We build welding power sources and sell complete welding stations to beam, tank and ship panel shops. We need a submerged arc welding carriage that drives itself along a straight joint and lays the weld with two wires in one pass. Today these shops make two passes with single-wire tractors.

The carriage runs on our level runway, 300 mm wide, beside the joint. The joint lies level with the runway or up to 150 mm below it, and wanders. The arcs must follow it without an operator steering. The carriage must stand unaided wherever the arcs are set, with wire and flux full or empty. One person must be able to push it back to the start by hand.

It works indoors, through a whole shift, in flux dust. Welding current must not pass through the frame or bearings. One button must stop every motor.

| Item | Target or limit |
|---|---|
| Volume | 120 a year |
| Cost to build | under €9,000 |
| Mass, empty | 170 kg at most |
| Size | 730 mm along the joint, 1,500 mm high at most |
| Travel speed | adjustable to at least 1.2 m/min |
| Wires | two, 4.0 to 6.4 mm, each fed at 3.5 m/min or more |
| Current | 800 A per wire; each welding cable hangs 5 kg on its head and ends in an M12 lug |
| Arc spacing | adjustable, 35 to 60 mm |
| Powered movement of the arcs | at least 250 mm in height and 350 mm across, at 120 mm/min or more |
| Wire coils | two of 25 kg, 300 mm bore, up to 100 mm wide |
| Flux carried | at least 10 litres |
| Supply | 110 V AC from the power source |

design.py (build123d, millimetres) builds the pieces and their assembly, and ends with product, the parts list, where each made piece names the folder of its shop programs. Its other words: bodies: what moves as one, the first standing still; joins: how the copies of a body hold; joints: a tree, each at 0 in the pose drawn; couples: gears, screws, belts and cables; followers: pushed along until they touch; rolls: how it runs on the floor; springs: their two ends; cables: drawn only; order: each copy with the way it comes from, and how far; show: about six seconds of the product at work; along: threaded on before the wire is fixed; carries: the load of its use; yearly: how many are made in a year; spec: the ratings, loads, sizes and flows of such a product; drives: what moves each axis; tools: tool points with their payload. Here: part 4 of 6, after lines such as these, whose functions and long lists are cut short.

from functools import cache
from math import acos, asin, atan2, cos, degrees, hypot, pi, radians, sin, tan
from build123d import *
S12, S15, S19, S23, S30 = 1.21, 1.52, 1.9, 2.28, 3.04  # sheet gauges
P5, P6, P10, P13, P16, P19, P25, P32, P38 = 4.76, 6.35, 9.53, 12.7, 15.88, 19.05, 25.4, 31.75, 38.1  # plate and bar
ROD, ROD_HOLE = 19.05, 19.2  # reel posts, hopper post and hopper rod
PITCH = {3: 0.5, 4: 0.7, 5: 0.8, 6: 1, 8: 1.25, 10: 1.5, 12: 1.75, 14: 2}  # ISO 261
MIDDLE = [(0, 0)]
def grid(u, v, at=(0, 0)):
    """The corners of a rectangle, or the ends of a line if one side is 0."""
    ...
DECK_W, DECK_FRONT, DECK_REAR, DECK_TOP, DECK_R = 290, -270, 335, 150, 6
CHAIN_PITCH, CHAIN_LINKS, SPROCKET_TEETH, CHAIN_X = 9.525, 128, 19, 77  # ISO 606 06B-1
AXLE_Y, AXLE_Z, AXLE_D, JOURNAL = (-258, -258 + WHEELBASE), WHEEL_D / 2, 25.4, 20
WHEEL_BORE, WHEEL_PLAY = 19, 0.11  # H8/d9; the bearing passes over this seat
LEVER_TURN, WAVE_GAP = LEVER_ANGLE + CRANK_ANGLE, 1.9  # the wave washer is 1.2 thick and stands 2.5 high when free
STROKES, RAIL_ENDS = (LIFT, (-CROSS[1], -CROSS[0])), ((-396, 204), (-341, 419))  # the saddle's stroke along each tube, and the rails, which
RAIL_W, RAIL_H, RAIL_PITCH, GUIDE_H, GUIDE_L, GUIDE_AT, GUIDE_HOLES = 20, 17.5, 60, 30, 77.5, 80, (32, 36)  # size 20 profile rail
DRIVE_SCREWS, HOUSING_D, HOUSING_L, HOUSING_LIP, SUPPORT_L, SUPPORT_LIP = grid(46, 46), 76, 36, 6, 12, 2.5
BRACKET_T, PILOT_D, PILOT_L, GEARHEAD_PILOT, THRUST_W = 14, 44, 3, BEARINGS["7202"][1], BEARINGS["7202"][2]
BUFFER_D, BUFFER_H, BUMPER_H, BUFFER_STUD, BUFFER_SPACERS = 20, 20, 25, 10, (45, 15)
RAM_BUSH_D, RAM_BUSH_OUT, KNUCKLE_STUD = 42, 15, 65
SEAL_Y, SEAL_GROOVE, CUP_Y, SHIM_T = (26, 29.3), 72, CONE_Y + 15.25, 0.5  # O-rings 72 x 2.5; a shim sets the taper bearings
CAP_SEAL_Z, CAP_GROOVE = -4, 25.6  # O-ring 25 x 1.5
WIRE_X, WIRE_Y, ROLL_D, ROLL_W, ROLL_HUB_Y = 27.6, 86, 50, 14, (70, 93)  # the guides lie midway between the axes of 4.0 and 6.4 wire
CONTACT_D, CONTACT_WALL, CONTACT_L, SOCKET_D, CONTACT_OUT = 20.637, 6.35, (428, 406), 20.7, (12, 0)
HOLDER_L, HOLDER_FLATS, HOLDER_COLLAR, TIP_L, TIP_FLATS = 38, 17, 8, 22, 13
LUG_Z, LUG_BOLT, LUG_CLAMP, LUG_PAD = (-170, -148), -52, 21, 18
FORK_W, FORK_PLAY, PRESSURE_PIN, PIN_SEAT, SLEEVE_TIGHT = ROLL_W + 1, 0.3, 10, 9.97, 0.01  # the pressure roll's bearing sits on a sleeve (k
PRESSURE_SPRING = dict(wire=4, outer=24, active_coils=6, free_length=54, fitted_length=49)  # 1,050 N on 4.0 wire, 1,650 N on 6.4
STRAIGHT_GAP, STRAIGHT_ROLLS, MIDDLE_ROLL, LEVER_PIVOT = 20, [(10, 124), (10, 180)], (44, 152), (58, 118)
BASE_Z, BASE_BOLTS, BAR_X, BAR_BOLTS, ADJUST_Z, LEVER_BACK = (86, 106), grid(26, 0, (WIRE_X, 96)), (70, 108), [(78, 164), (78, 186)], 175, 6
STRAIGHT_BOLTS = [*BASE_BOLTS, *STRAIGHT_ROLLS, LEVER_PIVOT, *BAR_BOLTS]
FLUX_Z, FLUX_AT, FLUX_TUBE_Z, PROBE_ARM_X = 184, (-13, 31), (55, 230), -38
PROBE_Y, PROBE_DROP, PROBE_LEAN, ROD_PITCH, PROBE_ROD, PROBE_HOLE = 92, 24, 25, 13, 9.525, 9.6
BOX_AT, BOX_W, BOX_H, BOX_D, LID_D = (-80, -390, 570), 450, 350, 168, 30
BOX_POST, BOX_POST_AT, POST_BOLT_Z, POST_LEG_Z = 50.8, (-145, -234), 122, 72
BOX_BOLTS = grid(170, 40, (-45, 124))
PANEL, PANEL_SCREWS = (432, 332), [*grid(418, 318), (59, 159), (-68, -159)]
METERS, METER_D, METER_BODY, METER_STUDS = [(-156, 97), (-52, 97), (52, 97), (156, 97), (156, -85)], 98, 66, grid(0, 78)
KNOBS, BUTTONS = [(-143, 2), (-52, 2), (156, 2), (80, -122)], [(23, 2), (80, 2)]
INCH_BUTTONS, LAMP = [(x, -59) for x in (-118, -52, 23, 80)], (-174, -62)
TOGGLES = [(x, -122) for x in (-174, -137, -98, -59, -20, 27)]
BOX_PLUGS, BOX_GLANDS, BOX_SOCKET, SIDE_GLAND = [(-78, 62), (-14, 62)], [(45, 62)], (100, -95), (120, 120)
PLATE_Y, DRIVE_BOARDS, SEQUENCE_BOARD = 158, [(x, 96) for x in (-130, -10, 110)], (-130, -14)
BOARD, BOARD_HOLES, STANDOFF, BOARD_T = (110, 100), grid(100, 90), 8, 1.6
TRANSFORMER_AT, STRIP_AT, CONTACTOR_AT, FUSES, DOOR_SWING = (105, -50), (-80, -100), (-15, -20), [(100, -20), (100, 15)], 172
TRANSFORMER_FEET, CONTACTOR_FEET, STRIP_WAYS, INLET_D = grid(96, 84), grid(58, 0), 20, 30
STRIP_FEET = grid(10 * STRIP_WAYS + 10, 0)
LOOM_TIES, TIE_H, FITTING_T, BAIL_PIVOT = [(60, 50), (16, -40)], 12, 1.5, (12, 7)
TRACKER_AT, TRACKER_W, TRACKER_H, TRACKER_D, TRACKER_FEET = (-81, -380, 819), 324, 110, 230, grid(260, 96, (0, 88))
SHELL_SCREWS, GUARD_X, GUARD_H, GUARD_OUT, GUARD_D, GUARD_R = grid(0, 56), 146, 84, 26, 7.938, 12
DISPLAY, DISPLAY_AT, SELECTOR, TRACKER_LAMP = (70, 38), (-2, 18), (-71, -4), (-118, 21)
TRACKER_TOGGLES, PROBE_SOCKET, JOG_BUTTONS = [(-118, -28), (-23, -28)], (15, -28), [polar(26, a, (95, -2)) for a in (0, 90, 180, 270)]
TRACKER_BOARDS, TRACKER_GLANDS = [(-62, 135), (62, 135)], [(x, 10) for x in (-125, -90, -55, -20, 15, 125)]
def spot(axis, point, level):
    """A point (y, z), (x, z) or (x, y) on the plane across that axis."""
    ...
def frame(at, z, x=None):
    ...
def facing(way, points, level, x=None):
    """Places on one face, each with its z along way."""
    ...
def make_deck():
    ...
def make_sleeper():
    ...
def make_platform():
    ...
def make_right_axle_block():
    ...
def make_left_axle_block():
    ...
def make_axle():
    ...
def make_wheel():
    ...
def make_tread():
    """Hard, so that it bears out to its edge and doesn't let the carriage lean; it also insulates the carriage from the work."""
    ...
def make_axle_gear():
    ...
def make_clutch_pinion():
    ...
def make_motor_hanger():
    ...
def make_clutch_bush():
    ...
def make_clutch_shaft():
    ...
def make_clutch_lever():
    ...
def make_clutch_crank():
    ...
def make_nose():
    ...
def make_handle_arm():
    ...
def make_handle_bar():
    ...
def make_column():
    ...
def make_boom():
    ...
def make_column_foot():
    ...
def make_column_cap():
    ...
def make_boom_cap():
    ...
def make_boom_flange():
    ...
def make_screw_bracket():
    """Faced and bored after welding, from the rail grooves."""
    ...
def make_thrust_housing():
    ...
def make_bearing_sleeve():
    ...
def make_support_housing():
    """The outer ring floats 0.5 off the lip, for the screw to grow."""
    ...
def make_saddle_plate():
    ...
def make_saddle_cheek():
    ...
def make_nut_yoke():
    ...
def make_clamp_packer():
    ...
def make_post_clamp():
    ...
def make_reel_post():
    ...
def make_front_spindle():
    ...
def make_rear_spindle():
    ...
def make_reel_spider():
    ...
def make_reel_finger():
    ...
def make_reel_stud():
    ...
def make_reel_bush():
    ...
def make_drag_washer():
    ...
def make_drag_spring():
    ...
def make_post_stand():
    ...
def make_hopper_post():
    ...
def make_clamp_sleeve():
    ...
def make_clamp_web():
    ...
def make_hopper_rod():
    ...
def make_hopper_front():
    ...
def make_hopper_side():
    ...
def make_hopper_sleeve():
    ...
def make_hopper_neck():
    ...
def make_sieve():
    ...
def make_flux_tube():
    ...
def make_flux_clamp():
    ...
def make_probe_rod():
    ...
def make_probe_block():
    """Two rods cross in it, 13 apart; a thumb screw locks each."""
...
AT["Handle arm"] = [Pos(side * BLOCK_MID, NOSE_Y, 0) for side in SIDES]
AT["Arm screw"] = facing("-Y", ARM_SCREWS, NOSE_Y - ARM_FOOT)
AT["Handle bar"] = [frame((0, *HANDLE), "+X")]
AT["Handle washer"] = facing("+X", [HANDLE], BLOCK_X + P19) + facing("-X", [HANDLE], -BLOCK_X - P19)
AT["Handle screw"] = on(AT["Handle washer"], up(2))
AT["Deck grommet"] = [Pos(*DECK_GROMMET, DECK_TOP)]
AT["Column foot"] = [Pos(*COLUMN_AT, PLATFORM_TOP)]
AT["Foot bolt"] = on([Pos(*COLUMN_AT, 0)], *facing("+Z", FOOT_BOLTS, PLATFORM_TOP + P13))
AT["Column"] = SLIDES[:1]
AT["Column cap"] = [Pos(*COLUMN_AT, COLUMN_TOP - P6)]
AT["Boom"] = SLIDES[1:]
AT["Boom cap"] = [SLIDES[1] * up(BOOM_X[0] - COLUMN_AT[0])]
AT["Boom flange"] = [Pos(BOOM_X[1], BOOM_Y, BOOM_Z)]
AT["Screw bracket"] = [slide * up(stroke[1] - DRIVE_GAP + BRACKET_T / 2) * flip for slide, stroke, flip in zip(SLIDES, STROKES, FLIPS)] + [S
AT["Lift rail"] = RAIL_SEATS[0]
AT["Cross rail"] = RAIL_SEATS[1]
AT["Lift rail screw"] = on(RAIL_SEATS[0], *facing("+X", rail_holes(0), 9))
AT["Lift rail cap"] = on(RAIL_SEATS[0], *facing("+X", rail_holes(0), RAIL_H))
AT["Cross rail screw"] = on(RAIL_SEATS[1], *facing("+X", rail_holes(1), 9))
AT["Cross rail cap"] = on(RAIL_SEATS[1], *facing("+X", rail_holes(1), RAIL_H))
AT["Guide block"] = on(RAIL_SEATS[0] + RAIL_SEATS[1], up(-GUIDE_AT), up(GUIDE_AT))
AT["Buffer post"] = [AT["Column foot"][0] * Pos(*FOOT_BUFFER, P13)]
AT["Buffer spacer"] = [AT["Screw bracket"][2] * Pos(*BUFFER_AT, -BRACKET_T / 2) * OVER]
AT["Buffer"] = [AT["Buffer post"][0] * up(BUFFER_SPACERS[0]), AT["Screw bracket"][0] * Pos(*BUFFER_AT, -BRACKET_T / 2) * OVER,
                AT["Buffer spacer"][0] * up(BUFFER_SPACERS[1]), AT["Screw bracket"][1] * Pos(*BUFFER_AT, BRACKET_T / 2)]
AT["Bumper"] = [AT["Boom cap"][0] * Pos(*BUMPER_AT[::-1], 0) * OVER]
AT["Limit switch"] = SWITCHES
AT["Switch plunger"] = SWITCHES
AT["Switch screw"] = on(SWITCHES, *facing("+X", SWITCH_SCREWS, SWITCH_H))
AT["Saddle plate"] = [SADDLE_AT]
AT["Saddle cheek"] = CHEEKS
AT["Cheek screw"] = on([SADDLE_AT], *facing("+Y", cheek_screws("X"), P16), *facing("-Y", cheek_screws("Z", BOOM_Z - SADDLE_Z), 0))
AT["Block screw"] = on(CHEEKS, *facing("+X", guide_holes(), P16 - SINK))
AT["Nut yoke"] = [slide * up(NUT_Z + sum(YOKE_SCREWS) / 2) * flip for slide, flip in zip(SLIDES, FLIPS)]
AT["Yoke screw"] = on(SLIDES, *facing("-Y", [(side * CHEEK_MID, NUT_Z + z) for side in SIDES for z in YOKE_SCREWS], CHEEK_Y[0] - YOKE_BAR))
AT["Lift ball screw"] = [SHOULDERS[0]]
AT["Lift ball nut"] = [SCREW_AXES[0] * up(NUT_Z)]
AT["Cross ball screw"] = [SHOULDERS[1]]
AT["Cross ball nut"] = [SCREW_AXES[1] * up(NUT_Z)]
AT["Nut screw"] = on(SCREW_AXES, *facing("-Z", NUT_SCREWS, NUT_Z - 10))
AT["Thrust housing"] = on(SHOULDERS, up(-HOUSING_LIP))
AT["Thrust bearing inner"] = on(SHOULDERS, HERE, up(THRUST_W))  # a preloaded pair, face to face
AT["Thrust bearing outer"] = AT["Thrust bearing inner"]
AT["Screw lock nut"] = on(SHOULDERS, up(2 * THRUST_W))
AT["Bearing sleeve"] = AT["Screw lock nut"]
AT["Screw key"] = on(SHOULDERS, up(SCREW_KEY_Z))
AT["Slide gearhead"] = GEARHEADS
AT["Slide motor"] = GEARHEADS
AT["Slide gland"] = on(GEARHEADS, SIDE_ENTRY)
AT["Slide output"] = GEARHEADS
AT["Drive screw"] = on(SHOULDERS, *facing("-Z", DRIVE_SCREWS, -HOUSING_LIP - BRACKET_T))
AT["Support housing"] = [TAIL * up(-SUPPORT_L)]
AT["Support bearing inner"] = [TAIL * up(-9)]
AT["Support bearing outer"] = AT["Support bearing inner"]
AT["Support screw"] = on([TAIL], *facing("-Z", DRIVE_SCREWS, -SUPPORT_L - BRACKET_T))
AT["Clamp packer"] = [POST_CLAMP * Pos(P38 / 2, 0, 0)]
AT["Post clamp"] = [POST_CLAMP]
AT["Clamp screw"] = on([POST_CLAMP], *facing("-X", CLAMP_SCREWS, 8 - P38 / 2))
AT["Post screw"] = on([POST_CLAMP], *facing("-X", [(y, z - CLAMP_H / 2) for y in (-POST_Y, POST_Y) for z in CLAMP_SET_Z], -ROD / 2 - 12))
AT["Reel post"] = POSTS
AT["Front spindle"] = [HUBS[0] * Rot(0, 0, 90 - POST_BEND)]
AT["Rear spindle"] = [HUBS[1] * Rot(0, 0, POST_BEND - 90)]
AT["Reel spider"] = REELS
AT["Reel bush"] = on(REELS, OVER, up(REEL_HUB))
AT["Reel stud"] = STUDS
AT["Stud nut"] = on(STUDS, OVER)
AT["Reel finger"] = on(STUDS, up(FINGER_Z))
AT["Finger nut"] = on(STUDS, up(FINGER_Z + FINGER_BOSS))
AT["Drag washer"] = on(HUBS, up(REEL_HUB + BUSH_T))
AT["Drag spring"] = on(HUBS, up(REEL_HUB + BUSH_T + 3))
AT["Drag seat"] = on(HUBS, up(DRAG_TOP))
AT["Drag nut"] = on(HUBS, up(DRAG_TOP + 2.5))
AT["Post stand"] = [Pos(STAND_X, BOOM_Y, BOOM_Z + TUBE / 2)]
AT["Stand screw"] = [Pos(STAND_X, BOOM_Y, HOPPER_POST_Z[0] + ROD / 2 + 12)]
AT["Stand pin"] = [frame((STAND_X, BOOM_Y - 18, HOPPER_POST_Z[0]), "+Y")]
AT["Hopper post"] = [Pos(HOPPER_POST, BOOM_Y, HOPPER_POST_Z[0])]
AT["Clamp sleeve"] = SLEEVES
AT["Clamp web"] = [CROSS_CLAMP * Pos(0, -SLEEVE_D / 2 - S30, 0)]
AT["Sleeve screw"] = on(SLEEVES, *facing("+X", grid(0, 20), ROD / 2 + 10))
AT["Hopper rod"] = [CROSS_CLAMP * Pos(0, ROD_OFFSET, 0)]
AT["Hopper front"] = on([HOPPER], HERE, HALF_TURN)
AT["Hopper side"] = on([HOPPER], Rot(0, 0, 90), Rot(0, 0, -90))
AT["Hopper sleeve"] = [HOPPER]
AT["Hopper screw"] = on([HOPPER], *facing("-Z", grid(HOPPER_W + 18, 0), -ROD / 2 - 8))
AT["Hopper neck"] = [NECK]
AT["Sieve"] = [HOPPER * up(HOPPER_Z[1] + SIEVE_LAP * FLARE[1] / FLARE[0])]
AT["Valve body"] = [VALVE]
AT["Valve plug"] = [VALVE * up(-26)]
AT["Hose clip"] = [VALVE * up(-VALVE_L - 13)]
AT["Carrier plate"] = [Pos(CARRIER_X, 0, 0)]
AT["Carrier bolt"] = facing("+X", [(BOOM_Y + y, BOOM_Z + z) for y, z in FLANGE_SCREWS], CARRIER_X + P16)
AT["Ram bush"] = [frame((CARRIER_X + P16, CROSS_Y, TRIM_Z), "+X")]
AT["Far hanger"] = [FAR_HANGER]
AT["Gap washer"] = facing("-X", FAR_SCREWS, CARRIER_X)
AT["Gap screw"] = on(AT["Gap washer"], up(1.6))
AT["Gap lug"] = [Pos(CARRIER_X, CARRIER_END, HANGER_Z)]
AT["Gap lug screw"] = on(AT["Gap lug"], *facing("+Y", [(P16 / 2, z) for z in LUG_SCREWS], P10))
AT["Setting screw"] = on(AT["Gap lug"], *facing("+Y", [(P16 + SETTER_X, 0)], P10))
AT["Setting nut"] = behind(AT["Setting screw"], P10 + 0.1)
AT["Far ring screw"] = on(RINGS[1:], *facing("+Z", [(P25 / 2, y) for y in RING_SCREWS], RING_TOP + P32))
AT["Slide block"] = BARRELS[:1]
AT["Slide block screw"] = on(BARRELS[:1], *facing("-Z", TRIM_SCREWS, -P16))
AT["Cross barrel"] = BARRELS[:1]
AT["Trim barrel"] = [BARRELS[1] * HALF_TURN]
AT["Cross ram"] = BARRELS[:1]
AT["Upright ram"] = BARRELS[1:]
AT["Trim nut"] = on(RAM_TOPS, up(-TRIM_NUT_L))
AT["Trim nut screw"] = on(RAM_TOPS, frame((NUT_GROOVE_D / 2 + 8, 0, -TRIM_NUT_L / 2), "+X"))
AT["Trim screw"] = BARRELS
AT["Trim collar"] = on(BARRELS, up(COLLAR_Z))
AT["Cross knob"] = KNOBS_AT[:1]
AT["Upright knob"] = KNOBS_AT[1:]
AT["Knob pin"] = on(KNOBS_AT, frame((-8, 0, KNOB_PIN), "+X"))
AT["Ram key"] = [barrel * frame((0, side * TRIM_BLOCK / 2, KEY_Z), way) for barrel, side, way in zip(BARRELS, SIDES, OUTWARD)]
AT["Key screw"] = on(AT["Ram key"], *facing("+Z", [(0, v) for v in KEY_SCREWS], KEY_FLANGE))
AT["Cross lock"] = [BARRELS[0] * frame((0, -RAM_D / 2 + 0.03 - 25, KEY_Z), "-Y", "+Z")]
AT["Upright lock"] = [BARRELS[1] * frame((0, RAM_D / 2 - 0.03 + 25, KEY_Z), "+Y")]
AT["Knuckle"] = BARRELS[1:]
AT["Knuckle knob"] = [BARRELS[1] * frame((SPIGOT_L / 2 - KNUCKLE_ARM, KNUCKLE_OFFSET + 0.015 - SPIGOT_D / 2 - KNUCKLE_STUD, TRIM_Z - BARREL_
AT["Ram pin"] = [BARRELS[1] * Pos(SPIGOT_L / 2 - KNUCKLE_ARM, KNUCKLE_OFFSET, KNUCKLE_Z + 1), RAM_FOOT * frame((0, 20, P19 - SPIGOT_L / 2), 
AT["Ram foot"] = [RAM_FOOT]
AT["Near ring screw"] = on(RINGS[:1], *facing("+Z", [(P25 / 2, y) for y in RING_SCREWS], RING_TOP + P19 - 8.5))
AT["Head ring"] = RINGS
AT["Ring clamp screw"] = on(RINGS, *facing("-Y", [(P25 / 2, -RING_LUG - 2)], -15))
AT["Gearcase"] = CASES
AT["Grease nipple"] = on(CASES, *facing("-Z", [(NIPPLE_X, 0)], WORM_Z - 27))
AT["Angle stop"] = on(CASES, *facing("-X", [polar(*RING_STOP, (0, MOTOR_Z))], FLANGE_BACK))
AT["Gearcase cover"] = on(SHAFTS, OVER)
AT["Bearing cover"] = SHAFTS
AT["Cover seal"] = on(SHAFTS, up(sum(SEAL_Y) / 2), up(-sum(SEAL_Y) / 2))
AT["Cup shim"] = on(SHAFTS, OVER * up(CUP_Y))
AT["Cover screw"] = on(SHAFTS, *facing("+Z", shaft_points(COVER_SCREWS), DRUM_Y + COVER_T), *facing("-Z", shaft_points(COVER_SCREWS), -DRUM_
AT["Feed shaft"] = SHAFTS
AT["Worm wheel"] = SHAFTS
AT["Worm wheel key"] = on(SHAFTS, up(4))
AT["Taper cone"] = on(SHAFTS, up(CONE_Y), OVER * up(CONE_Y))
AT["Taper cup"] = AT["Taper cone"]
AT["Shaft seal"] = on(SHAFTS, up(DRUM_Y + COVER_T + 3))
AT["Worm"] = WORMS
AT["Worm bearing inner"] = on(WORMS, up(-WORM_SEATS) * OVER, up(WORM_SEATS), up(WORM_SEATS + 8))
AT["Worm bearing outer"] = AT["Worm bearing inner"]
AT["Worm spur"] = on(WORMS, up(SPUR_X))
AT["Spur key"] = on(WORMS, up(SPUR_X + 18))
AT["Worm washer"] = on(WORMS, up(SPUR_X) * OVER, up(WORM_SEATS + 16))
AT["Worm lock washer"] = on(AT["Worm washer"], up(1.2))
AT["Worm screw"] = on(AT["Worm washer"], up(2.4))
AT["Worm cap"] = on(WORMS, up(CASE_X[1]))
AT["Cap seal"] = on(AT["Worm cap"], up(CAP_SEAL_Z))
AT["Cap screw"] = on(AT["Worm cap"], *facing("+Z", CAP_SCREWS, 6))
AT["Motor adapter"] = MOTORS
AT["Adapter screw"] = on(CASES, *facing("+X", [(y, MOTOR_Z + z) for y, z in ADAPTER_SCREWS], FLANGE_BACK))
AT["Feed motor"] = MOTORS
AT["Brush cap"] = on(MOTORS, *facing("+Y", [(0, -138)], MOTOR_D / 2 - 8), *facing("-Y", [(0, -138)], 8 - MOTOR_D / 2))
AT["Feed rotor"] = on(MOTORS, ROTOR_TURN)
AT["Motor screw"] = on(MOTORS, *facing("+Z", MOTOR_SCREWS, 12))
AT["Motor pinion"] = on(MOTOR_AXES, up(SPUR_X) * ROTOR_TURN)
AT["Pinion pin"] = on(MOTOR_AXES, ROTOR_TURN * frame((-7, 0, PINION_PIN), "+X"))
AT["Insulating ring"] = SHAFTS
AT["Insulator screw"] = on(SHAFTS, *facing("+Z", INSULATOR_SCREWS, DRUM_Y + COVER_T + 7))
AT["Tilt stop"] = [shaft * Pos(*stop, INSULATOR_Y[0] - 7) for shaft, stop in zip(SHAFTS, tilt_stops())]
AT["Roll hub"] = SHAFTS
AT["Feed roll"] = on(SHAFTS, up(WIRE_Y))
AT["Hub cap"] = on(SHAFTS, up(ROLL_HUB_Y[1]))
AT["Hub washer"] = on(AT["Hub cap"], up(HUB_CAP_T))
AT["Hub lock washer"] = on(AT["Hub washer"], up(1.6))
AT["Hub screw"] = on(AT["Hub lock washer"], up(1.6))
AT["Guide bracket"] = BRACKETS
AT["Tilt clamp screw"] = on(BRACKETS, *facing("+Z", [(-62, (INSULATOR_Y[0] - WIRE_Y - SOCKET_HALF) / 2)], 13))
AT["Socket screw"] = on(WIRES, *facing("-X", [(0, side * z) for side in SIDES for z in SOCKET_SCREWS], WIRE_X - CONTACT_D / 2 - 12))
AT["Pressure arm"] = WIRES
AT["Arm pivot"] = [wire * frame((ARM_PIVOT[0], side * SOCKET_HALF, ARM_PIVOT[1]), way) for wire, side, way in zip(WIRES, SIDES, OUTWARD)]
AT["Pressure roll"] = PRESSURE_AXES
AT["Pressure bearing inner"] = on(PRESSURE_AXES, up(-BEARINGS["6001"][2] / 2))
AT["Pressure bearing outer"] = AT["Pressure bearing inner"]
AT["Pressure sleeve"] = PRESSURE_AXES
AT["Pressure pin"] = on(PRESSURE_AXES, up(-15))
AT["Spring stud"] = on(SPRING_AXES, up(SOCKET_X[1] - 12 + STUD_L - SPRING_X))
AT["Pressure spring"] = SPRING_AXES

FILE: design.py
AT["Spring seat"] = on(SPRING_AXES, up(PRESSURE_SPRING["fitted_length"]))
AT["Pressure knob"] = on(AT["Spring seat"], up(2))
AT["Inlet guide"] = on(WIRES, Pos(WIRE_X, 0, 0))
AT["Straightener base"] = WIRES
AT["Straightener cheek"] = on(WIRES, *[Pos(0, side * (STRAIGHT_GAP + P6) / 2, 0) for side in SIDES])
AT["Straightener lever"] = WIRES
AT["Straightener bar"] = on(WIRES, frame((0, 0, ADJUST_Z), "+X", "+Y"))
AT["Straightener screw"] = on(WIRES, frame((LEVER_BACK, 0, ADJUST_Z), "+X"))
AT["Straightener roll inner"] = on(STRAIGHT_AXES, up(-4.5))
AT["Straightener roll outer"] = AT["Straightener roll inner"]
AT["Roll bush"] = on(on(WIRES, *facing("+Y", STRAIGHT_ROLLS, 0)), HERE, OVER)
AT["Lever pin"] = on(STRAIGHT_AXES[2::3], up(-10))
AT["Straightener bolt"] = on(WIRES, *facing("-Y", STRAIGHT_BOLTS, -STRAIGHT_GAP / 2 - P6))
AT["Straightener nut"] = on(WIRES, *facing("+Y", STRAIGHT_BOLTS, STRAIGHT_GAP / 2 + P6))
AT["Near contact tube"] = TUBES[:1]
AT["Far contact tube"] = TUBES[1:]
AT["Tube sleeve"] = TUBES
AT["Tip holder"] = TUBE_ENDS
AT["Contact tip"] = on(TUBE_ENDS, up(-HOLDER_L))
AT["Welding lug"] = LUGS
AT["Lug clamp screw"] = on(LUGS, *facing("-Y", [(LUG_CLAMP, 0)], -12))
AT["Lug washer"] = on(LUGS, *facing("-Y", [(LUG_BOLT, 0)], -LUG_PAD / 2))
AT["Lug bolt"] = on(AT["Lug washer"], up(2.5))
AT["Flux clamp"] = [FLUX_CLAMP]
AT["Flux tube"] = [FAR_WIRE * Pos(*FLUX_AT, 0)]
AT["Flux screw"] = on([FLUX_CLAMP], frame((CONTACT_D / 2 + 10, 0, 0), "+X"), frame((PROBE_ARM_X - PROBE_ROD / 2 - 10, FLUX_AT[1] + 6, 0), "-X"))
AT["Flux tube screw"] = [FLUX_CLAMP * frame((FLUX_AT[0], FLUX_AT[1] + ROD / 2 + 10, 0), "+Y")]
AT["Probe rod"] = [FLUX_CLAMP * frame((PROBE_ARM_X, FLUX_AT[1] - 5, 0), "+Y"), PROBE_BLOCKS[1] * Pos(-ROD_PITCH / 2, 0, -12)]
AT["Probe block"] = PROBE_BLOCKS
AT["Thumb screw"] = on(PROBE_BLOCKS, *[turn * frame(((ROD_PITCH + PROBE_ROD) / 2 + 10, 0, 0), "+X") for turn in (HERE, HALF_TURN)])
AT["Probe"] = [PROBE]
AT["Probe boot"] = [PROBE]
# Control box
AT["Post foot"] = [up(DECK_TOP)]
AT["Post leg"] = [Pos(-DECK_W / 2, BOX_POST_AT[1], 0)]
AT["Leg screw"] = facing("-X", [(BOX_POST_AT[1], POST_BOLT_Z)], -DECK_W / 2 - P25)
AT["Leg nut"] = behind(AT["Leg screw"], P25 + P5)
AT["Box post"] = [Pos(*BOX_POST_AT, DECK_TOP + P6)]
AT["Post head"] = [BOX * up(-BOX_H / 2)]
AT["Box body"] = [BOX]
AT["Gear plate"] = [BOX]
AT["Box washer"] = on([BOX], *facing("+Z", BOX_BOLTS, S15 + S23 - BOX_H / 2))
AT["Box bolt"] = on(AT["Box washer"], up(1.6))
AT["Plate nut"] = behind(inside(plate_screws()), S23)
AT["Standoff"] = inside(board_posts([*DRIVE_BOARDS, SEQUENCE_BOARD]), -S23) + tracker_floor(board_posts(TRACKER_BOARDS), -S15)
AT["Drive board"] = inside(DRIVE_BOARDS, 10 - S23)
AT["Sequence board"] = inside([SEQUENCE_BOARD], 10 - S23)
AT["Tracker board"] = tracker_floor(TRACKER_BOARDS, 10 - S15)
AT["Board screw"] = on(AT["Standoff"], up(10 + BOARD_T))
AT["Transformer"] = inside([TRANSFORMER_AT])
AT["Transformer screw"] = inside(feet(TRANSFORMER_FEET, TRANSFORMER_AT), 2)
AT["Contactor"] = inside([CONTACTOR_AT])
AT["Contactor screw"] = inside(feet(CONTACTOR_FEET, CONTACTOR_AT), 2)
AT["Terminal strip"] = inside([STRIP_AT])
AT["Earth stud"] = [place * up(-t) for place, t in zip(EARTHS, (S23, S23, S15, S15, S15, S19))]
AT["Earth lug"] = EARTHS
AT["Earth nut"] = on(EARTHS, up(1.6))
AT["Loom tie"] = behind(box_side(LOOM_TIES), S15)
AT["Strip screw"] = inside(feet(STRIP_FEET, STRIP_AT), 8)
AT["Receptacle"] = box_floor(BOX_PLUGS)
AT["Inlet"] = box_side([BOX_SOCKET])
AT["Receptacle nut"] = behind(AT["Receptacle"], S15)
AT["Inlet nut"] = behind(AT["Inlet"], S15)
AT["Plug"] = box_floor(BOX_PLUGS)
AT["Gland"] = GLANDS
AT["Gland nut"] = behind(GLANDS, S15)
AT["Fuse holder"] = box_side(FUSES)
AT["Box lid"] = [BOX]
AT["Latch"] = LATCHES
AT["Latch bail"] = LATCHES
AT["Latch catch"] = LATCHES
AT["Body leaf"] = HINGES
AT["Lid leaf"] = HINGES
AT["Fitting nut"] = behind(FITTINGS, S15)
AT["Fitting screw"] = on(FITTINGS, up(FITTING_T))
AT["Panel"] = [BOX]
AT["Lid nut"] = behind(panel(PANEL_SCREWS), S19 + S15)
AT["Panel screw"] = panel(PANEL_SCREWS)
AT["Meter case"] = panel(METERS)
AT["Meter dial"] = panel(METERS)
AT["Meter movement"] = panel(METERS)
AT["Meter nut"] = behind(panel(meter_studs()), S19)

AT["Potentiometer"] = panel(KNOBS, -S19)
AT["Selector"] = face([SELECTOR], -S15)
AT["Spindle nut"] = panel(KNOBS) + face([SELECTOR])
AT["Control knob"] = panel(KNOBS, 4 - S19)
AT["Selector knob"] = face([SELECTOR], 4 - S15)
AT["Toggle"] = panel(TOGGLES, -S19) + face(TRACKER_TOGGLES, -S15)
AT["Toggle cap"] = [AT["Toggle"][-1] * TOGGLE_LEVER]
AT["Stop button"] = panel([BUTTONS[0]])
AT["Stop cap"] = panel([BUTTONS[0]])
AT["Start button"] = panel([BUTTONS[1]])
AT["Start cap"] = panel([BUTTONS[1]])
AT["Button nut"] = behind(panel(BUTTONS), S19)
AT["Jog button"] = panel(INCH_BUTTONS) + face(JOG_BUTTONS)
AT["Jog cap"] = AT["Jog button"]
AT["Lamp"] = panel([LAMP]) + face([TRACKER_LAMP])
AT["Lamp lens"] = AT["Lamp"]
AT["Panel nut"] = panel(TOGGLES) + behind(panel([*INCH_BUTTONS, LAMP]), S19)
AT["Face nut"] = face(TRACKER_TOGGLES) + behind(face([*JOG_BUTTONS, TRACKER_LAMP]), S15)
AT["Fuse nut"] = behind(box_side(FUSES), S15)
# Tracker controller
AT["Tracker foot"] = on([BOX], *facing("+Z", tracker_feet(), BOX_H / 2))
AT["Foot nut"] = behind(AT["Tracker foot"], S15)
AT["Tracker base"] = [TRACKER]
AT["Foot screw"] = tracker_floor(TRACKER_FEET)
AT["Tracker face"] = [TRACKER]
AT["Tracker back"] = [TRACKER_BACK]
AT["Tracker cover"] = [TRACKER]
AT["Shell nut"] = behind(SHELL_HOLES, 2 * S15)
AT["Shell screw"] = SHELL_HOLES
AT["Guard handle"] = on(face(grid(2 * GUARD_X, 0)), Rot(0, 0, 90))
AT["Guard screw"] = behind(face(grid(2 * GUARD_X, GUARD_H)), S15)
AT["Display"] = face([DISPLAY_AT])
AT["Display window"] = face([DISPLAY_AT])
AT["Remote socket"] = face([PROBE_SOCKET])
AT["Socket insert"] = face([PROBE_SOCKET], 8)
AT["Socket nut"] = behind(face([PROBE_SOCKET]), S15)


def placed(piece, name):
    return [place * piece for place in AT[name]]


if __name__ == "__main__":
    assembly = Compound(children=[
        *placed(make_deck(), "Deck"),  # Deck
        *placed(make_sleeper(), "Sleeper"),  # Sleeper
        *placed(make_platform(), "Platform"),  # Platform
        *placed(cap_screw(10, 30), "Platform bolt"),  # Platform bolt
        *placed(make_right_axle_block(), "Right axle block"),  # Right axle block
        *placed(make_left_axle_block(), "Left axle block"),  # Left axle block
        *placed(cap_screw(8, 25), "Deck screw"),  # Deck screw
        *placed(cap_screw(8, 50), "Jack screw"),  # Jack screw
        *placed(make_axle(), "Axle"),  # Axle
        *placed(race("6004", False), "Axle bearing inner"),  # Axle bearing inner
        *placed(race("6004", True), "Axle bearing outer"),  # Axle bearing outer
        *placed(make_wheel(), "Wheel"),  # Wheel
        *placed(make_tread(), "Tread"),  # Tread
        *placed(key(WHEEL_BORE, 6, 20), "Wheel key"),  # Wheel key
        *placed(washer(8.4, 24, 2), "Wheel washer"),  # Wheel washer
        *placed(washer(8.1, 14.8, 2), "Wheel lock washer"),  # Wheel lock washer
        *placed(cap_screw(8, 20), "Wheel screw"),  # Wheel screw
        *placed(key(AXLE_D, 6, 45), "Axle key"),  # Axle key
        *placed(make_sprocket(), "Sprocket"),  # Sprocket
        *placed(set_screw(6, 10), "Sprocket screw"),  # Sprocket screw
        *placed(make_chain(), "Chain"),  # Chain
        *placed(make_axle_gear(), "Axle gear"),  # Axle gear
        *placed(set_screw(6, 10), "Gear screw"),  # Gear screw
        *placed(make_motor_hanger(), "Motor hanger"),  # Motor hanger
        *placed(make_gearhead(), "Travel gearhead"),  # Travel gearhead
        *placed(gearhead_motor(END_ENTRY), "Travel motor"),  # Travel motor
        *placed(make_gland(), "Travel gland"),  # Travel gland
        *placed(make_travel_output(), "Travel output"),  # Travel output
        *placed(sunk_screw(6, 25), "Hanger screw"),  # Hanger screw
        *placed(make_clutch_pinion(), "Clutch pinion"),  # Clutch pinion
        *placed(make_circlip(), "Clutch circlip"),  # Clutch circlip
        *placed(make_clutch_bush(), "Clutch bush"),  # Clutch bush
        *placed(make_clutch_shaft(), "Clutch shaft"),  # Clutch shaft
        *placed(make_clutch_lever(), "Clutch lever"),  # Clutch lever
        *placed(make_clutch_crank(), "Clutch crank"),  # Clutch crank
        *placed(spring_pin(4, 24), "Crank pin"),  # Crank pin
        *placed(dowel(8, 30), "Shift pin"),  # Shift pin
        *placed(washer(13, 24, WAVE_GAP), "Clutch washer"),  # Clutch washer
        *placed(make_nose(), "Nose"),  # Nose
        *placed(pan_screw(4, 6), "Nose screw"),  # Nose screw
        *placed(make_handle_arm(), "Handle arm"),  # Handle arm
        *placed(cap_screw(8, 30), "Arm screw"),  # Arm screw
        *placed(make_handle_bar(), "Handle bar"),  # Handle bar
        *placed(washer(8.4, 24, 2), "Handle washer"),  # Handle washer
        *placed(cap_screw(8, 16), "Handle screw"),  # Handle screw
        *placed(make_grommet(), "Deck grommet"),  # Deck grommet
        *placed(make_column_foot(), "Column foot"),  # Column foot
        *placed(cap_screw(12, 25), "Foot bolt"),  # Foot bolt
        *placed(make_column(), "Column"),  # Column
        *placed(make_column_cap(), "Column cap"),  # Column cap
        *placed(make_boom(), "Boom"),  # Boom
        *placed(make_boom_cap(), "Boom cap"),  # Boom cap
        *placed(make_boom_flange(), "Boom flange"),  # Boom flange
        *placed(make_screw_bracket(), "Screw bracket"),  # Screw bracket
        *placed(rail(0), "Lift rail"),  # Lift rail
        *placed(rail(1), "Cross rail"),  # Cross rail
        *placed(cap_screw(5, 16), "Lift rail screw"),  # Lift rail screw
        *placed(make_rail_cap(), "Lift rail cap"),  # Lift rail cap
        *placed(cap_screw(5, 16), "Cross rail screw"),  # Cross rail screw
        *placed(make_rail_cap(), "Cross rail cap"),  # Cross rail cap
        *placed(make_guide_block(), "Guide block"),  # Guide block
        *placed(hex_spacer(BUFFER_SPACERS[0]), "Buffer post"),  # Buffer post
        *placed(hex_spacer(BUFFER_SPACERS[1]), "Buffer spacer"),  # Buffer spacer
        *placed(buffer(BUFFER_H), "Buffer"),  # Buffer
        *placed(buffer(BUMPER_H), "Bumper"),  # Bumper
        *placed(make_limit_switch(), "Limit switch"),  # Limit switch
        *placed(make_switch_plunger(), "Switch plunger"),  # Switch plunger
        *placed(cap_screw(4, 22), "Switch screw"),  # Switch screw
        *placed(make_saddle_plate(), "Saddle plate"),  # Saddle plate
        *placed(make_saddle_cheek(), "Saddle cheek"),  # Saddle cheek
        *placed(cap_screw(8, 30), "Cheek screw"),  # Cheek screw
        *placed(cap_screw(5, 16), "Block screw"),  # Block screw
        *placed(make_nut_yoke(), "Nut yoke"),  # Nut yoke
        *placed(cap_screw(6, 35), "Yoke screw"),  # Yoke screw
        *placed(ball_screw(STROKES[0], 0), "Lift ball screw"),  # Lift ball screw
        *placed(make_ball_nut(), "Lift ball nut"),  # Lift ball nut
        *placed(ball_screw(STROKES[1], 11), "Cross ball screw"),  # Cross ball screw
        *placed(make_ball_nut(), "Cross ball nut"),  # Cross ball nut
        *placed(cap_screw(6, 25), "Nut screw"),  # Nut screw
        *placed(make_thrust_housing(), "Thrust housing"),  # Thrust housing
        *placed(race("7202", False), "Thrust bearing inner"),  # Thrust bearing inner
        *placed(race("7202", True), "Thrust bearing outer"),  # Thrust bearing outer
        *placed(nut(15, 21, 7), "Screw lock nut"),  # Screw lock nut
        *placed(make_bearing_sleeve(), "Bearing sleeve"),  # Bearing sleeve
        *placed(key(12, 4, 20), "Screw key"),  # Screw key
        *placed(make_gearhead(), "Slide gearhead"),  # Slide gearhead
        *placed(gearhead_motor(SIDE_ENTRY), "Slide motor"),  # Slide motor
        *placed(make_gland(), "Slide gland"),  # Slide gland
        *placed(make_hollow_output(), "Slide output"),  # Slide output
        *placed(cap_screw(6, 60), "Drive screw"),  # Drive screw
        *placed(make_support_housing(), "Support housing"),  # Support housing
        *placed(race("6002", False), "Support bearing inner"),  # Support bearing inner
        *placed(race("6002", True), "Support bearing outer"),  # Support bearing outer
        *placed(cap_screw(6, 25), "Support screw"),  # Support screw
        *placed(make_clamp_packer(), "Clamp packer"),  # Clamp packer
        *placed(make_post_clamp(), "Post clamp"),  # Post clamp
        *placed(cap_screw(6, 50), "Clamp screw"),  # Clamp screw
        *placed(cap_screw(8, 12), "Post screw"),  # Post screw
        *placed(make_reel_post(), "Reel post"),  # Reel post
        *placed(make_front_spindle(), "Front spindle"),  # Front spindle
        *placed(make_rear_spindle(), "Rear spindle"),  # Rear spindle
        *placed(make_reel_spider(), "Reel spider"),  # Reel spider
        *placed(make_reel_bush(), "Reel bush"),  # Reel bush
        *placed(make_reel_stud(), "Reel stud"),  # Reel stud
        *placed(lock_nut(10), "Stud nut"),  # Stud nut
        *placed(make_reel_finger(), "Reel finger"),  # Reel finger
        *placed(make_dome_nut(), "Finger nut"),  # Finger nut
        *placed(make_drag_washer(), "Drag washer"),  # Drag washer
        *placed(make_drag_spring(), "Drag spring"),  # Drag spring
        *placed(washer(13, 28, 2.5), "Drag seat"),  # Drag seat
        *placed(lock_nut(12), "Drag nut"),  # Drag nut
        *placed(make_post_stand(), "Post stand"),  # Post stand
        *placed(set_screw(8, 12), "Stand screw"),  # Stand screw
        *placed(spring_pin(6, 36), "Stand pin"),  # Stand pin
        *placed(make_hopper_post(), "Hopper post"),  # Hopper post
        *placed(make_clamp_sleeve(), "Clamp sleeve"),  # Clamp sleeve
        *placed(make_clamp_web(), "Clamp web"),  # Clamp web
        *placed(set_screw(8, 10), "Sleeve screw"),  # Sleeve screw
        *placed(make_hopper_rod(), "Hopper rod"),  # Hopper rod
        *placed(make_hopper_front(), "Hopper front"),  # Hopper front
        *placed(make_hopper_side(), "Hopper side"),  # Hopper side
        *placed(make_hopper_sleeve(), "Hopper sleeve"),  # Hopper sleeve
        *placed(set_screw(4, 8), "Hopper screw"),  # Hopper screw
        *placed(make_hopper_neck(), "Hopper neck"),  # Hopper neck
        *placed(make_sieve(), "Sieve"),  # Sieve
        *placed(make_valve_body(), "Valve body"),  # Valve body
        *placed(make_valve_plug(), "Valve plug"),  # Valve plug
        *placed(make_hose_clip(), "Hose clip"),  # Hose clip
        *placed(make_carrier_plate(), "Carrier plate"),  # Carrier plate
        *placed(cap_screw(10, 30), "Carrier bolt"),  # Carrier bolt
        *placed(make_ram_bush(), "Ram bush"),  # Ram bush
        *placed(make_far_hanger(), "Far hanger"),  # Far hanger
        *placed(washer(8.4, 16, 1.6), "Gap washer"),  # Gap washer
        *placed(cap_screw(8, 30), "Gap screw"),  # Gap screw
        *placed(make_gap_lug(), "Gap lug"),  # Gap lug
        *placed(cap_screw(6, 20), "Gap lug screw"),  # Gap lug screw
        *placed(hex_bolt(8, 130), "Setting screw"),  # Setting screw
        *placed(lock_nut(8), "Setting nut"),  # Setting nut
        *placed(cap_screw(8, 45), "Far ring screw"),  # Far ring screw
        *placed(make_slide_block(), "Slide block"),  # Slide block
        *placed(cap_screw(8, 30), "Slide block screw"),  # Slide block screw
        *placed(make_trim_barrel(), "Cross barrel"),  # Cross barrel
        *placed(make_trim_barrel(), "Trim barrel"),  # Trim barrel
        *placed(make_cross_ram(), "Cross ram"),  # Cross ram
        *placed(make_upright_ram(), "Upright ram"),  # Upright ram
        *placed(make_trim_nut(), "Trim nut"),  # Trim nut
        *placed(set_screw(4, 8), "Trim nut screw"),  # Trim nut screw
        *placed(make_trim_screw(), "Trim screw"),  # Trim screw
        *placed(make_trim_collar(), "Trim collar"),  # Trim collar
        *placed(pinned_knob(50), "Cross knob"),  # Cross knob
        *placed(pinned_knob(60), "Upright knob"),  # Upright knob
        *placed(spring_pin(3, 16), "Knob pin"),  # Knob pin
        *placed(make_ram_key(), "Ram key"),  # Ram key
        *placed(cap_screw(4, 12), "Key screw"),  # Key screw
        *placed(make_lock_lever(), "Cross lock"),  # Cross lock
        *placed(star_knob(32, 8, 25), "Upright lock"),  # Upright lock
        *placed(make_knuckle(), "Knuckle"),  # Knuckle
        *placed(star_knob(50, 8, KNUCKLE_STUD), "Knuckle knob"),  # Knuckle knob
        *placed(spring_pin(6, 40), "Ram pin"),  # Ram pin
        *placed(make_ram_foot(), "Ram foot"),  # Ram foot
        *placed(cap_screw(8, 25), "Near ring screw"),  # Near ring screw
        *placed(make_head_ring(), "Head ring"),  # Head ring
        *placed(cap_screw(6, 30), "Ring clamp screw"),  # Ring clamp screw
        *placed(make_gearcase(), "Gearcase"),  # Gearcase
        *placed(make_grease_nipple(), "Grease nipple"),  # Grease nipple
        *placed(spring_pin(6, 20), "Angle stop"),  # Angle stop
        *placed(make_gearcase_cover(), "Gearcase cover"),  # Gearcase cover
        *placed(make_bearing_cover(), "Bearing cover"),  # Bearing cover
        *placed(o_ring(SEAL_GROOVE, 2.5), "Cover seal"),  # Cover seal
        *placed(washer(37, 46.9, 0.5), "Cup shim"),  # Cup shim
        *placed(sunk_screw(5, 16), "Cover screw"),  # Cover screw
        *placed(make_feed_shaft(), "Feed shaft"),  # Feed shaft
        *placed(make_worm_wheel(), "Worm wheel"),  # Worm wheel
        *placed(key(JOURNAL, 6, 20), "Worm wheel key"),  # Worm wheel key
        *placed(make_taper_cone(), "Taper cone"),  # Taper cone
        *placed(make_taper_cup(), "Taper cup"),  # Taper cup
        *placed(washer(20, 35, 7), "Shaft seal"),  # Shaft seal
        *placed(make_worm(), "Worm"),  # Worm
        *placed(race("6001", False), "Worm bearing inner"),  # Worm bearing inner
        *placed(race("6001", True), "Worm bearing outer"),  # Worm bearing outer
        *placed(make_worm_spur(), "Worm spur"),  # Worm spur
        *placed(key(12, 4, 12), "Spur key"),  # Spur key
        *placed(washer(5.3, 15, 1.2), "Worm washer"),  # Worm washer
        *placed(washer(5.1, 9.2, 1.2), "Worm lock washer"),  # Worm lock washer
        *placed(cap_screw(5, 12), "Worm screw"),  # Worm screw
        *placed(make_worm_cap(), "Worm cap"),  # Worm cap
        *placed(o_ring(CAP_GROOVE, 1.5), "Cap seal"),  # Cap seal
        *placed(cap_screw(4, 14), "Cap screw"),  # Cap screw
        *placed(make_motor_adapter(), "Motor adapter"),  # Motor adapter
        *placed(cap_screw(5, 20), "Adapter screw"),  # Adapter screw
        *placed(make_feed_motor(), "Feed motor"),  # Feed motor
        *placed(make_brush_cap(), "Brush cap"),  # Brush cap
        *placed(make_feed_rotor(), "Feed rotor"),  # Feed rotor
        *placed(cap_screw(5, 20), "Motor screw"),  # Motor screw
        *placed(make_motor_pinion(), "Motor pinion"),  # Motor pinion
        *placed(spring_pin(3, 14), "Pinion pin"),  # Pinion pin
        *placed(make_insulating_ring(), "Insulating ring"),  # Insulating ring
        *placed(cap_screw(5, 16), "Insulator screw"),  # Insulator screw
        *placed(spring_pin(6, 14), "Tilt stop"),  # Tilt stop
        *placed(make_roll_hub(), "Roll hub"),  # Roll hub
        *placed(make_feed_roll(), "Feed roll"),  # Feed roll
        *placed(make_hub_cap(), "Hub cap"),  # Hub cap
        *placed(washer(6.4, 18, 1.6), "Hub washer"),  # Hub washer
        *placed(washer(6.1, 11.8, 1.6), "Hub lock washer"),  # Hub lock washer
        *placed(cap_screw(6, 20), "Hub screw"),  # Hub screw
        *placed(make_guide_bracket(), "Guide bracket"),  # Guide bracket
        *placed(cap_screw(6, 25), "Tilt clamp screw"),  # Tilt clamp screw
        *placed(set_screw(6, 12), "Socket screw"),  # Socket screw
        *placed(make_pressure_arm(), "Pressure arm"),  # Pressure arm
        *placed(make_shoulder_screw(), "Arm pivot"),  # Arm pivot
        *placed(make_pressure_roll(), "Pressure roll"),  # Pressure roll
        *placed(race("6001", False), "Pressure bearing inner"),  # Pressure bearing inner
        *placed(race("6001", True), "Pressure bearing outer"),  # Pressure bearing outer
        *placed(make_pressure_sleeve(), "Pressure sleeve"),  # Pressure sleeve

        *placed(dowel(PRESSURE_PIN, 30), "Pressure pin"),  # Pressure pin
        *placed(make_spring_stud(), "Spring stud"),  # Spring stud
        *placed(make_pressure_spring(), "Pressure spring"),  # Pressure spring
        *placed(washer(8.4, 24, 2), "Spring seat"),  # Spring seat
        *placed(star_knob(50, 8, through=True), "Pressure knob"),  # Pressure knob
        *placed(make_inlet_guide(), "Inlet guide"),  # Inlet guide
        *placed(make_straightener_base(), "Straightener base"),  # Straightener base
        *placed(make_straightener_cheek(), "Straightener cheek"),  # Straightener cheek
        *placed(make_straightener_lever(), "Straightener lever"),  # Straightener lever
        *placed(make_straightener_bar(), "Straightener bar"),  # Straightener bar
        *placed(make_straightener_screw(), "Straightener screw"),  # Straightener screw
        *placed(race("6200", False), "Straightener roll inner"),  # Straightener roll inner
        *placed(make_grooved_roll(), "Straightener roll outer"),  # Straightener roll outer
        *placed(make_roll_bush(), "Roll bush"),  # Roll bush
        *placed(dowel(10, 20), "Lever pin"),  # Lever pin
        *placed(cap_screw(6, 40), "Straightener bolt"),  # Straightener bolt
        *placed(lock_nut(6), "Straightener nut"),  # Straightener nut
        *placed(make_near_contact_tube(), "Near contact tube"),  # Near contact tube
        *placed(make_far_contact_tube(), "Far contact tube"),  # Far contact tube
        *placed(make_tube_sleeve(), "Tube sleeve"),  # Tube sleeve
        *placed(make_tip_holder(), "Tip holder"),  # Tip holder
        *placed(make_contact_tip(), "Contact tip"),  # Contact tip
        *placed(make_welding_lug(), "Welding lug"),  # Welding lug
        *placed(cap_screw(8, 25), "Lug clamp screw"),  # Lug clamp screw
        *placed(washer(13, 24, 2.5), "Lug washer"),  # Lug washer
        *placed(hex_bolt(12, 25), "Lug bolt"),  # Lug bolt
        *placed(make_flux_clamp(), "Flux clamp"),  # Flux clamp
        *placed(make_flux_tube(), "Flux tube"),  # Flux tube
        *placed(set_screw(5, 10), "Flux screw"),  # Flux screw
        *placed(make_soft_screw(), "Flux tube screw"),  # Flux tube screw
        *placed(make_probe_rod(), "Probe rod"),  # Probe rod
        *placed(make_probe_block(), "Probe block"),  # Probe block
        *placed(make_thumb_screw(), "Thumb screw"),  # Thumb screw
        *placed(make_probe(), "Probe"),  # Probe
        *placed(make_probe_boot(), "Probe boot"),  # Probe boot
        *placed(make_post_foot(), "Post foot"),  # Post foot
        *placed(make_post_leg(), "Post leg"),  # Post leg
        *placed(cap_screw(8, 40), "Leg screw"),  # Leg screw
        *placed(lock_nut(8), "Leg nut"),  # Leg nut
        *placed(make_box_post(), "Box post"),  # Box post
        *placed(make_post_head(), "Post head"),  # Post head
        *placed(make_box_body(), "Box body"),  # Box body
        *placed(make_gear_plate(), "Gear plate"),  # Gear plate
        *placed(washer(6.4, 12, 1.6), "Box washer"),  # Box washer
        *placed(cap_screw(6, 12), "Box bolt"),  # Box bolt
        *placed(clinch_nut(4), "Plate nut"),  # Plate nut
        *placed(washer(3, 4.2, 10), "Standoff"),  # Standoff
        *placed(make_drive_board(), "Drive board"),  # Drive board
        *placed(make_sequence_board(), "Sequence board"),  # Sequence board
        *placed(make_tracker_board(), "Tracker board"),  # Tracker board
        *placed(pan_screw(3, 6), "Board screw"),  # Board screw
        *placed(make_transformer(), "Transformer"),  # Transformer
        *placed(pan_screw(4, 8), "Transformer screw"),  # Transformer screw
        *placed(make_contactor(), "Contactor"),  # Contactor
        *placed(pan_screw(4, 8), "Contactor screw"),  # Contactor screw
        *placed(make_terminal_strip(), "Terminal strip"),  # Terminal strip
        *placed(make_clinch_stud(), "Earth stud"),  # Earth stud
        *placed(make_earth_lug(), "Earth lug"),  # Earth lug
        *placed(lock_nut(4), "Earth nut"),  # Earth nut
        *placed(make_loom_tie(), "Loom tie"),  # Loom tie
        *placed(pan_screw(4, 14), "Strip screw"),  # Strip screw
        *placed(receptacle(24), "Receptacle"),  # Receptacle
        *placed(receptacle(INLET_D), "Inlet"),  # Inlet
        *placed(nut(24, 30, 4), "Receptacle nut"),  # Receptacle nut
        *placed(nut(INLET_D, 36, 4), "Inlet nut"),  # Inlet nut
        *placed(make_plug(), "Plug"),  # Plug
        *placed(make_gland(), "Gland"),  # Gland
        *placed(nut(12, 15, 3), "Gland nut"),  # Gland nut
        *placed(bezel(12, 15, 9, 32, 0), "Fuse holder"),  # Fuse holder
        *placed(make_box_lid(), "Box lid"),  # Box lid
        *placed(make_latch(), "Latch"),  # Latch
        *placed(make_latch_bail(), "Latch bail"),  # Latch bail
        *placed(make_latch_catch(), "Latch catch"),  # Latch catch
        *placed(hinge_leaf(1), "Body leaf"),  # Body leaf
        *placed(hinge_leaf(-1), "Lid leaf"),  # Lid leaf
        *placed(clinch_nut(3), "Fitting nut"),  # Fitting nut
        *placed(pan_screw(3, 5), "Fitting screw"),  # Fitting screw
        *placed(make_panel(), "Panel"),  # Panel
        *placed(clinch_nut(3), "Lid nut"),  # Lid nut
        *placed(pan_screw(3, 6), "Panel screw"),  # Panel screw
        *placed(make_meter_case(), "Meter case"),  # Meter case
        *placed(make_meter_dial(), "Meter dial"),  # Meter dial
        *placed(make_meter_movement(), "Meter movement"),  # Meter movement
        *placed(nut(3, 5.5, 2.4), "Meter nut"),  # Meter nut
        *placed(make_potentiometer(), "Potentiometer"),  # Potentiometer
        *placed(make_potentiometer(), "Selector"),  # Selector
        *placed(nut(10, 13, 2), "Spindle nut"),  # Spindle nut
        *placed(control_knob(30), "Control knob"),  # Control knob
        *placed(control_knob(44), "Selector knob"),  # Selector knob
        *placed(make_toggle(), "Toggle"),  # Toggle
        *placed(make_toggle_cap(), "Toggle cap"),  # Toggle cap
        *placed(bezel(22, 50, 5, 45, 24), "Stop button"),  # Stop button
        *placed(make_stop_cap(), "Stop cap"),  # Stop cap
        *placed(bezel(22, 38, 11, 45, 29), "Start button"),  # Start button
        *placed(button_cap(29, 12), "Start cap"),  # Start cap
        *placed(nut(22, 27, 4), "Button nut"),  # Button nut
        *placed(bezel(12, 18, 13, 24, 11), "Jog button"),  # Jog button
        *placed(button_cap(11, 12), "Jog cap"),  # Jog cap
        *placed(bezel(12, 18, 5, 26, 11), "Lamp"),  # Lamp
        *placed(button_cap(11, 11), "Lamp lens"),  # Lamp lens
        *placed(nut(12, 15, 2.5), "Panel nut"),  # Panel nut
        *placed(nut(12, 15, 2.5), "Face nut"),  # Face nut
        *placed(nut(12, 15, 2.5), "Fuse nut"),  # Fuse nut
        *placed(make_tracker_foot(), "Tracker foot"),  # Tracker foot
        *placed(lock_nut(4), "Foot nut"),  # Foot nut
        *placed(make_tracker_base(), "Tracker base"),  # Tracker base
        *placed(pan_screw(4, 8), "Foot screw"),  # Foot screw
        *placed(make_tracker_face(), "Tracker face"),  # Tracker face
        *placed(make_tracker_back(), "Tracker back"),  # Tracker back
        *placed(make_tracker_cover(), "Tracker cover"),  # Tracker cover
        *placed(clinch_nut(3), "Shell nut"),  # Shell nut
        *placed(pan_screw(3, 6), "Shell screw"),  # Shell screw
        *placed(make_guard_handle(), "Guard handle"),  # Guard handle
        *placed(pan_screw(4, 8), "Guard screw"),  # Guard screw
        *placed(make_display(), "Display"),  # Display
        *placed(make_display_window(), "Display window"),  # Display window
        *placed(receptacle(20), "Remote socket"),  # Remote socket
        *placed(dowel(14, 7), "Socket insert"),  # Socket insert
        *placed(nut(20, 25, 3), "Socket nut"),  # Socket nut
    ])

# ---- Product
S235, S355, DC01, C45, ALU, A356 = "mild steel S235", "structural steel S355", "steel DC01", "steel C45", "aluminium 6061-T6", "aluminium A356"
BRASS, BRONZE, PHENOLIC = "brass C360", "phosphor bronze", "phenolic laminate"
OLIVE, DARK, BLACK, RED, BOX_RED, PALE = "#5d5c38 paint", "#2b2a24 paint", "#18181a paint", "#8c1c26 paint", "#b4202a paint", "#c9cecd paint"
PLATE_GREY, CASE_GREY, REEL_GREY, BARREL_GREY, PANEL_GREY = "#66645a paint", "#675f50 paint", "#474b58 paint", "#505052 paint", "#464648 paint"
YELLOW, ZINC, BLACKENED, STEEL, BARE, BRASSY, COPPERY = "yellow zinc", "zinc steel", "blackened steel", "steel", "aluminium", "brass", "copper"
TAN, PLASTIC, RUBBER = "#b49a68 plastic", "black plastic", "black rubber"
TRAVEL_UNIT = "worm gear motor, self-locking, 90 V DC 100 W, 250:1, 7.2 rpm, 20 N m"
SLIDE_UNIT = "worm gear motor, hollow shaft, self-locking, 90 V DC 90 W, 60:1, 30 rpm, 12 N m"
FEED_UNIT = "permanent-magnet DC motor, 90 V 100 W, 2000 rpm"
LIFT_SCREW, CROSS_SCREW = (f"ball screw and nut 20 x 5, thread {thread_length(stroke):.0f} long, 15.2 kN" for stroke in STROKES)
SWITCH_UNIT = "limit switch, sealed plunger, 1 NC, 3 A 125 V"
THRUST_UNIT, CAP_UNIT = "angular contact ball bearing 7202 B, sealed, for pairing, 15 x 35 x 11, C0 4.4 kN", "hole cap for profile rail 20"
GROOVED_UNIT = "V-groove guide roller, hardened, sealed ball bearing, 10 x 32 x 9"
TAPER_UNIT, VALVE_UNIT = "taper roller bearing 30204", "plug valve, bore 15, M24x1.5 to hose tail 21"
LATCH_UNIT, HINGE_UNIT, METER_UNIT = "toggle latch 75 with wire bail", "butt hinge 40 x 38", "moving-coil panel meter, round, 1 mA, with multiplier, rectifier type for the AC arc"
STOP_UNIT, START_UNIT = "emergency stop 22 mm, red mushroom head 40, yellow collar, latching, twist to release, 2 NC, 6 A 250 V", "push button 22 mm, green, 1 NO, 6 A 250 V"
JOG_UNIT, LAMP_UNIT = "guarded push button 12 mm, 1 NO, 3 A 250 V", "pilot lamp 12 mm, LED, 12 V"
DISPLAY_UNIT, SOCKET_UNIT = "LED panel display, snap-in, serial input, 12 V", "circular receptacle size 14, 6 poles, for the remote pendant"


def made(folder, material, finish, **more):
    return {"folder": folder, "material": material, "finish": finish, **more}


def standard(name, finish=ZINC):
    return {"bought": name, "finish": finish}


def unit(name, material, finish, grams, threads=(), **more):
    return {"bought": name, "material": material, "finish": finish, "grams": grams, **({"threads": threads} if threads else {}), **more}


def threads(axis, points, start, end, d, male=False, pitch=None):
    return [{"male": male, "d": d, "pitch": pitch or PITCH[d], "from": spot(axis, p, start), "to": spot(axis, p, end)} for p in points]


def spacer_threads(high):
    return threads("Z", MIDDLE, 0, -BUFFER_STUD, 6, True) + threads("Z", MIDDLE, high, high - BUFFER_STUD - 1, 6)


def share(k, parts, *names):
    """The k-th of so many equal shares of the copies of each piece."""
    return [f"{name}-{i + 1}" for name in names for i in range(k * len(AT[name]) // parts, (k + 1) * len(AT[name]) // parts)]


def every(*names):
    return share(0, 1, *names)


def half(k, *names):
    return share(k, 2, *names)


def point(place, *local):
    return [round(v, 3) for v in (place * Pos(*(local or (0, 0, 0)))).position]


def way(place, *local):
    return [round(v, 6) for v in (place * Pos(*(local or (0, 0, 1)))).position - place.position]


def place_of(copy):
    name, _, number = copy.rpartition("-")
    return AT[name][int(number) - 1]


PIECES = {
    "Deck": made("deck", S235, OLIVE),
    "Sleeper": made("sleeper", S235, OLIVE),
    "Platform": made("platform", S235, PLATE_GREY),
    "Platform bolt": standard("ISO4762 M10x30", BLACKENED),
    "Right axle block": made("right_axle_block", ALU, OLIVE),
    "Left axle block": made("left_axle_block", ALU, OLIVE),
    "Deck screw": standard("ISO4762 M8x25", BLACKENED),
    "Jack screw": standard("ISO4762 M8x50", BLACKENED),
    "Axle": made("axle", C45, BLACKENED),
    "Axle bearing inner": standard("BEARING 6004"),
    "Axle bearing outer": standard("BEARING 6004"),
    "Wheel": made("wheel", ALU, BLACK),
    "Tread": made("tread", PHENOLIC, "#2a2a2c plastic"),
    "Wheel key": unit("parallel key DIN 6885 A 6x6x20", "steel C45", STEEL, 5.3),
    "Wheel washer": unit("large washer ISO 7093 M8", "steel", ZINC, 6.2),
    "Wheel lock washer": unit("spring lock washer M8, DIN 127 B, 8.1 x 14.8 x 2", "spring steel", ZINC, 1.9),
    "Wheel screw": standard("ISO4762 M8x20", ZINC),
    "Axle key": unit("parallel key DIN 6885 A 6x6x45", "steel C45", STEEL, 12.0),
    "Sprocket": unit("sprocket 06B-1, 19 teeth, bore 25.4, keyway 6", "steel C45", STEEL, 220, threads("Y", [(0, -14)], 22.5, 12.7, 6)),
    "Sprocket screw": standard("ISO4026 M6x10", BLACKENED),
    "Chain": unit(f"roller chain 06B-1, simplex, {CHAIN_LINKS} pitches", "steel", STEEL, 500),
    "Axle gear": made("axle_gear", C45, BLACKENED),
    "Gear screw": standard("ISO4026 M6x10", BLACKENED),
    "Motor hanger": made("motor_hanger", ALU, OLIVE),
    "Travel gearhead": unit(TRAVEL_UNIT, "aluminium", CASE_GREY, 1200, threads("Z", DRIVE_SCREWS, 0, 15, 6)),
    "Travel motor": unit(TRAVEL_UNIT, "steel", BLACK, 2000, threads("X", [GEARHEAD_MOTOR], GEARHEAD_END + 2, GEARHEAD_END - 9, 12, False, 1.5)),
    "Travel gland": standard("GLAND M12", PLASTIC),
    "Travel output": unit(TRAVEL_UNIT, "steel", STEEL, 350),
    "Hanger screw": standard("ISO10642 M6x25", BLACKENED),
    "Clutch pinion": made("clutch_pinion", C45, BLACKENED),
    "Clutch circlip": unit("shaft circlip DIN 471 15 x 1", "spring steel", BLACKENED, 0.7, flexible=True),
    "Clutch bush": made("clutch_bush", BRONZE, "bronze"),
    "Clutch shaft": made("clutch_shaft", C45, BLACKENED),
    "Clutch lever": made("clutch_lever", C45, OLIVE),
    "Clutch crank": made("clutch_crank", S235, BLACKENED),
    "Crank pin": unit("slotted spring pin ISO 8752 4 x 24, heavy duty", "spring steel", BLACKENED, 1.4),
    "Shift pin": standard("ISO2338 8x30"),
    "Clutch washer": unit("wave spring washer DIN 137 B 12, 13 x 24 x 1.2, free height 2.5", "spring steel", ZINC, 3),
    "Nose": made("nose", S235, OLIVE),
    "Nose screw": standard("ISO7045 M4x6"),
    "Handle arm": made("handle_arm", ALU, DARK),
    "Arm screw": standard("ISO4762 M8x30", BLACKENED),
    "Handle bar": made("handle_bar", S235, YELLOW),
    "Handle washer": unit("large washer ISO 7093 M8", "steel", ZINC, 6.2),
    "Handle screw": standard("ISO4762 M8x16", BLACKENED),
    "Deck grommet": unit("rubber grommet for a 14 mm hole, 14 x 8, 5 mm panel", "rubber", RUBBER, 2),
    "Column foot": made("column_foot", S235, OLIVE),
    "Foot bolt": standard("ISO4762 M12x25", ZINC),
    "Column": made("column", S235, OLIVE),
    "Column cap": made("column_cap", S235, OLIVE),
    "Boom": made("boom", S235, OLIVE),
    "Boom cap": made("boom_cap", S235, OLIVE),
    "Boom flange": made("boom_flange", S235, DARK),
    "Screw bracket": made("screw_bracket", S235, OLIVE),
    "Lift rail": unit("profile rail 20, 600 long", "bearing steel", "ground steel", 1320),
    "Cross rail": unit("profile rail 20, 760 long", "bearing steel", "ground steel", 1680),
    "Lift rail screw": standard("ISO4762 M5x16", BLACKENED),
    "Lift rail cap": unit(CAP_UNIT, "acetal (POM)", PLASTIC, 0.2),
    "Cross rail screw": standard("ISO4762 M5x16", BLACKENED),
    "Cross rail cap": unit(CAP_UNIT, "acetal (POM)", PLASTIC, 0.2),
    "Guide block": unit("profile rail carriage 20, standard, 17.8 kN", "bearing steel", "ground steel", 300, threads("X", grid(*GUIDE_HOLES), GUIDE_H, GUIDE_H - 6, 5)),
    "Buffer post": unit("hexagon spacer M6 x 45, stud and bush", "steel", BLACKENED, 30, spacer_threads(BUFFER_SPACERS[0])),
    "Buffer spacer": unit("hexagon spacer M6 x 15, stud and bush", "steel", BLACKENED, 10, spacer_threads(BUFFER_SPACERS[1])),
    "Buffer": unit("polyurethane stop buffer 20 x 20, 90 Shore A, M6 stud", "rubber", RUBBER, 14, threads("Z", MIDDLE, 0, -BUFFER_STUD, 6, True)),
    "Bumper": unit("rubber stop buffer 20 x 25, M6 stud", "rubber", RUBBER, 16, threads("Z", MIDDLE, 0, -BUFFER_STUD, 6, True)),
    "Limit switch": unit(SWITCH_UNIT, "zinc", BLACK, 33),
    "Switch plunger": unit(SWITCH_UNIT, "steel", STEEL, 2),
    "Switch screw": standard("ISO4762 M4x22", BLACKENED),
    "Saddle plate": made("saddle_plate", S235, OLIVE),
    "Saddle cheek": made("saddle_cheek", ALU, OLIVE),
    "Cheek screw": standard("ISO4762 M8x30", BLACKENED),
    "Block screw": standard("ISO4762 M5x16", BLACKENED),
    "Nut yoke": made("nut_yoke", ALU, OLIVE),
    "Yoke screw": standard("ISO4762 M6x35", BLACKENED),
    "Lift ball screw": unit(LIFT_SCREW, "bearing steel", BLACKENED, 1000, threads("Z", MIDDLE, 2 * THRUST_W, 2 * THRUST_W + 8, 15, True, 1)),
    "Lift ball nut": unit(LIFT_SCREW, "bearing steel", STEEL, 338),
    "Cross ball screw": unit(CROSS_SCREW, "bearing steel", BLACKENED, 1250, threads("Z", MIDDLE, 2 * THRUST_W, 2 * THRUST_W + 8, 15, True, 1)),
    "Cross ball nut": unit(CROSS_SCREW, "bearing steel", STEEL, 338),
    "Nut screw": standard("ISO4762 M6x25", BLACKENED),
    "Thrust housing": made("thrust_housing", ALU, OLIVE),
    "Thrust bearing inner": unit(THRUST_UNIT, "bearing steel", STEEL, 16),
    "Thrust bearing outer": unit(THRUST_UNIT, "bearing steel", STEEL, 30),
    "Screw lock nut": unit("bearing lock nut M15x1", "steel", BLACKENED, 12, threads("Z", MIDDLE, 0, 7, 15, False, 1)),
    "Bearing sleeve": made("bearing_sleeve", ALU, BARE),
    "Screw key": unit("parallel key DIN 6885 A 4x4x20", "steel C45", STEEL, 2.4),
    "Slide gearhead": unit(SLIDE_UNIT, "aluminium", CASE_GREY, 1100, threads("Z", DRIVE_SCREWS, 0, 15, 6)),
    "Slide motor": unit(SLIDE_UNIT, "steel", BLACK, 1900, threads("Z", [(GEARHEAD_END - 20, GEARHEAD_MOTOR[0])], GEARHEAD_MOTOR[1] - 40, GEARHEAD_MOTOR[1] - 29, 12, False, 1.5)),
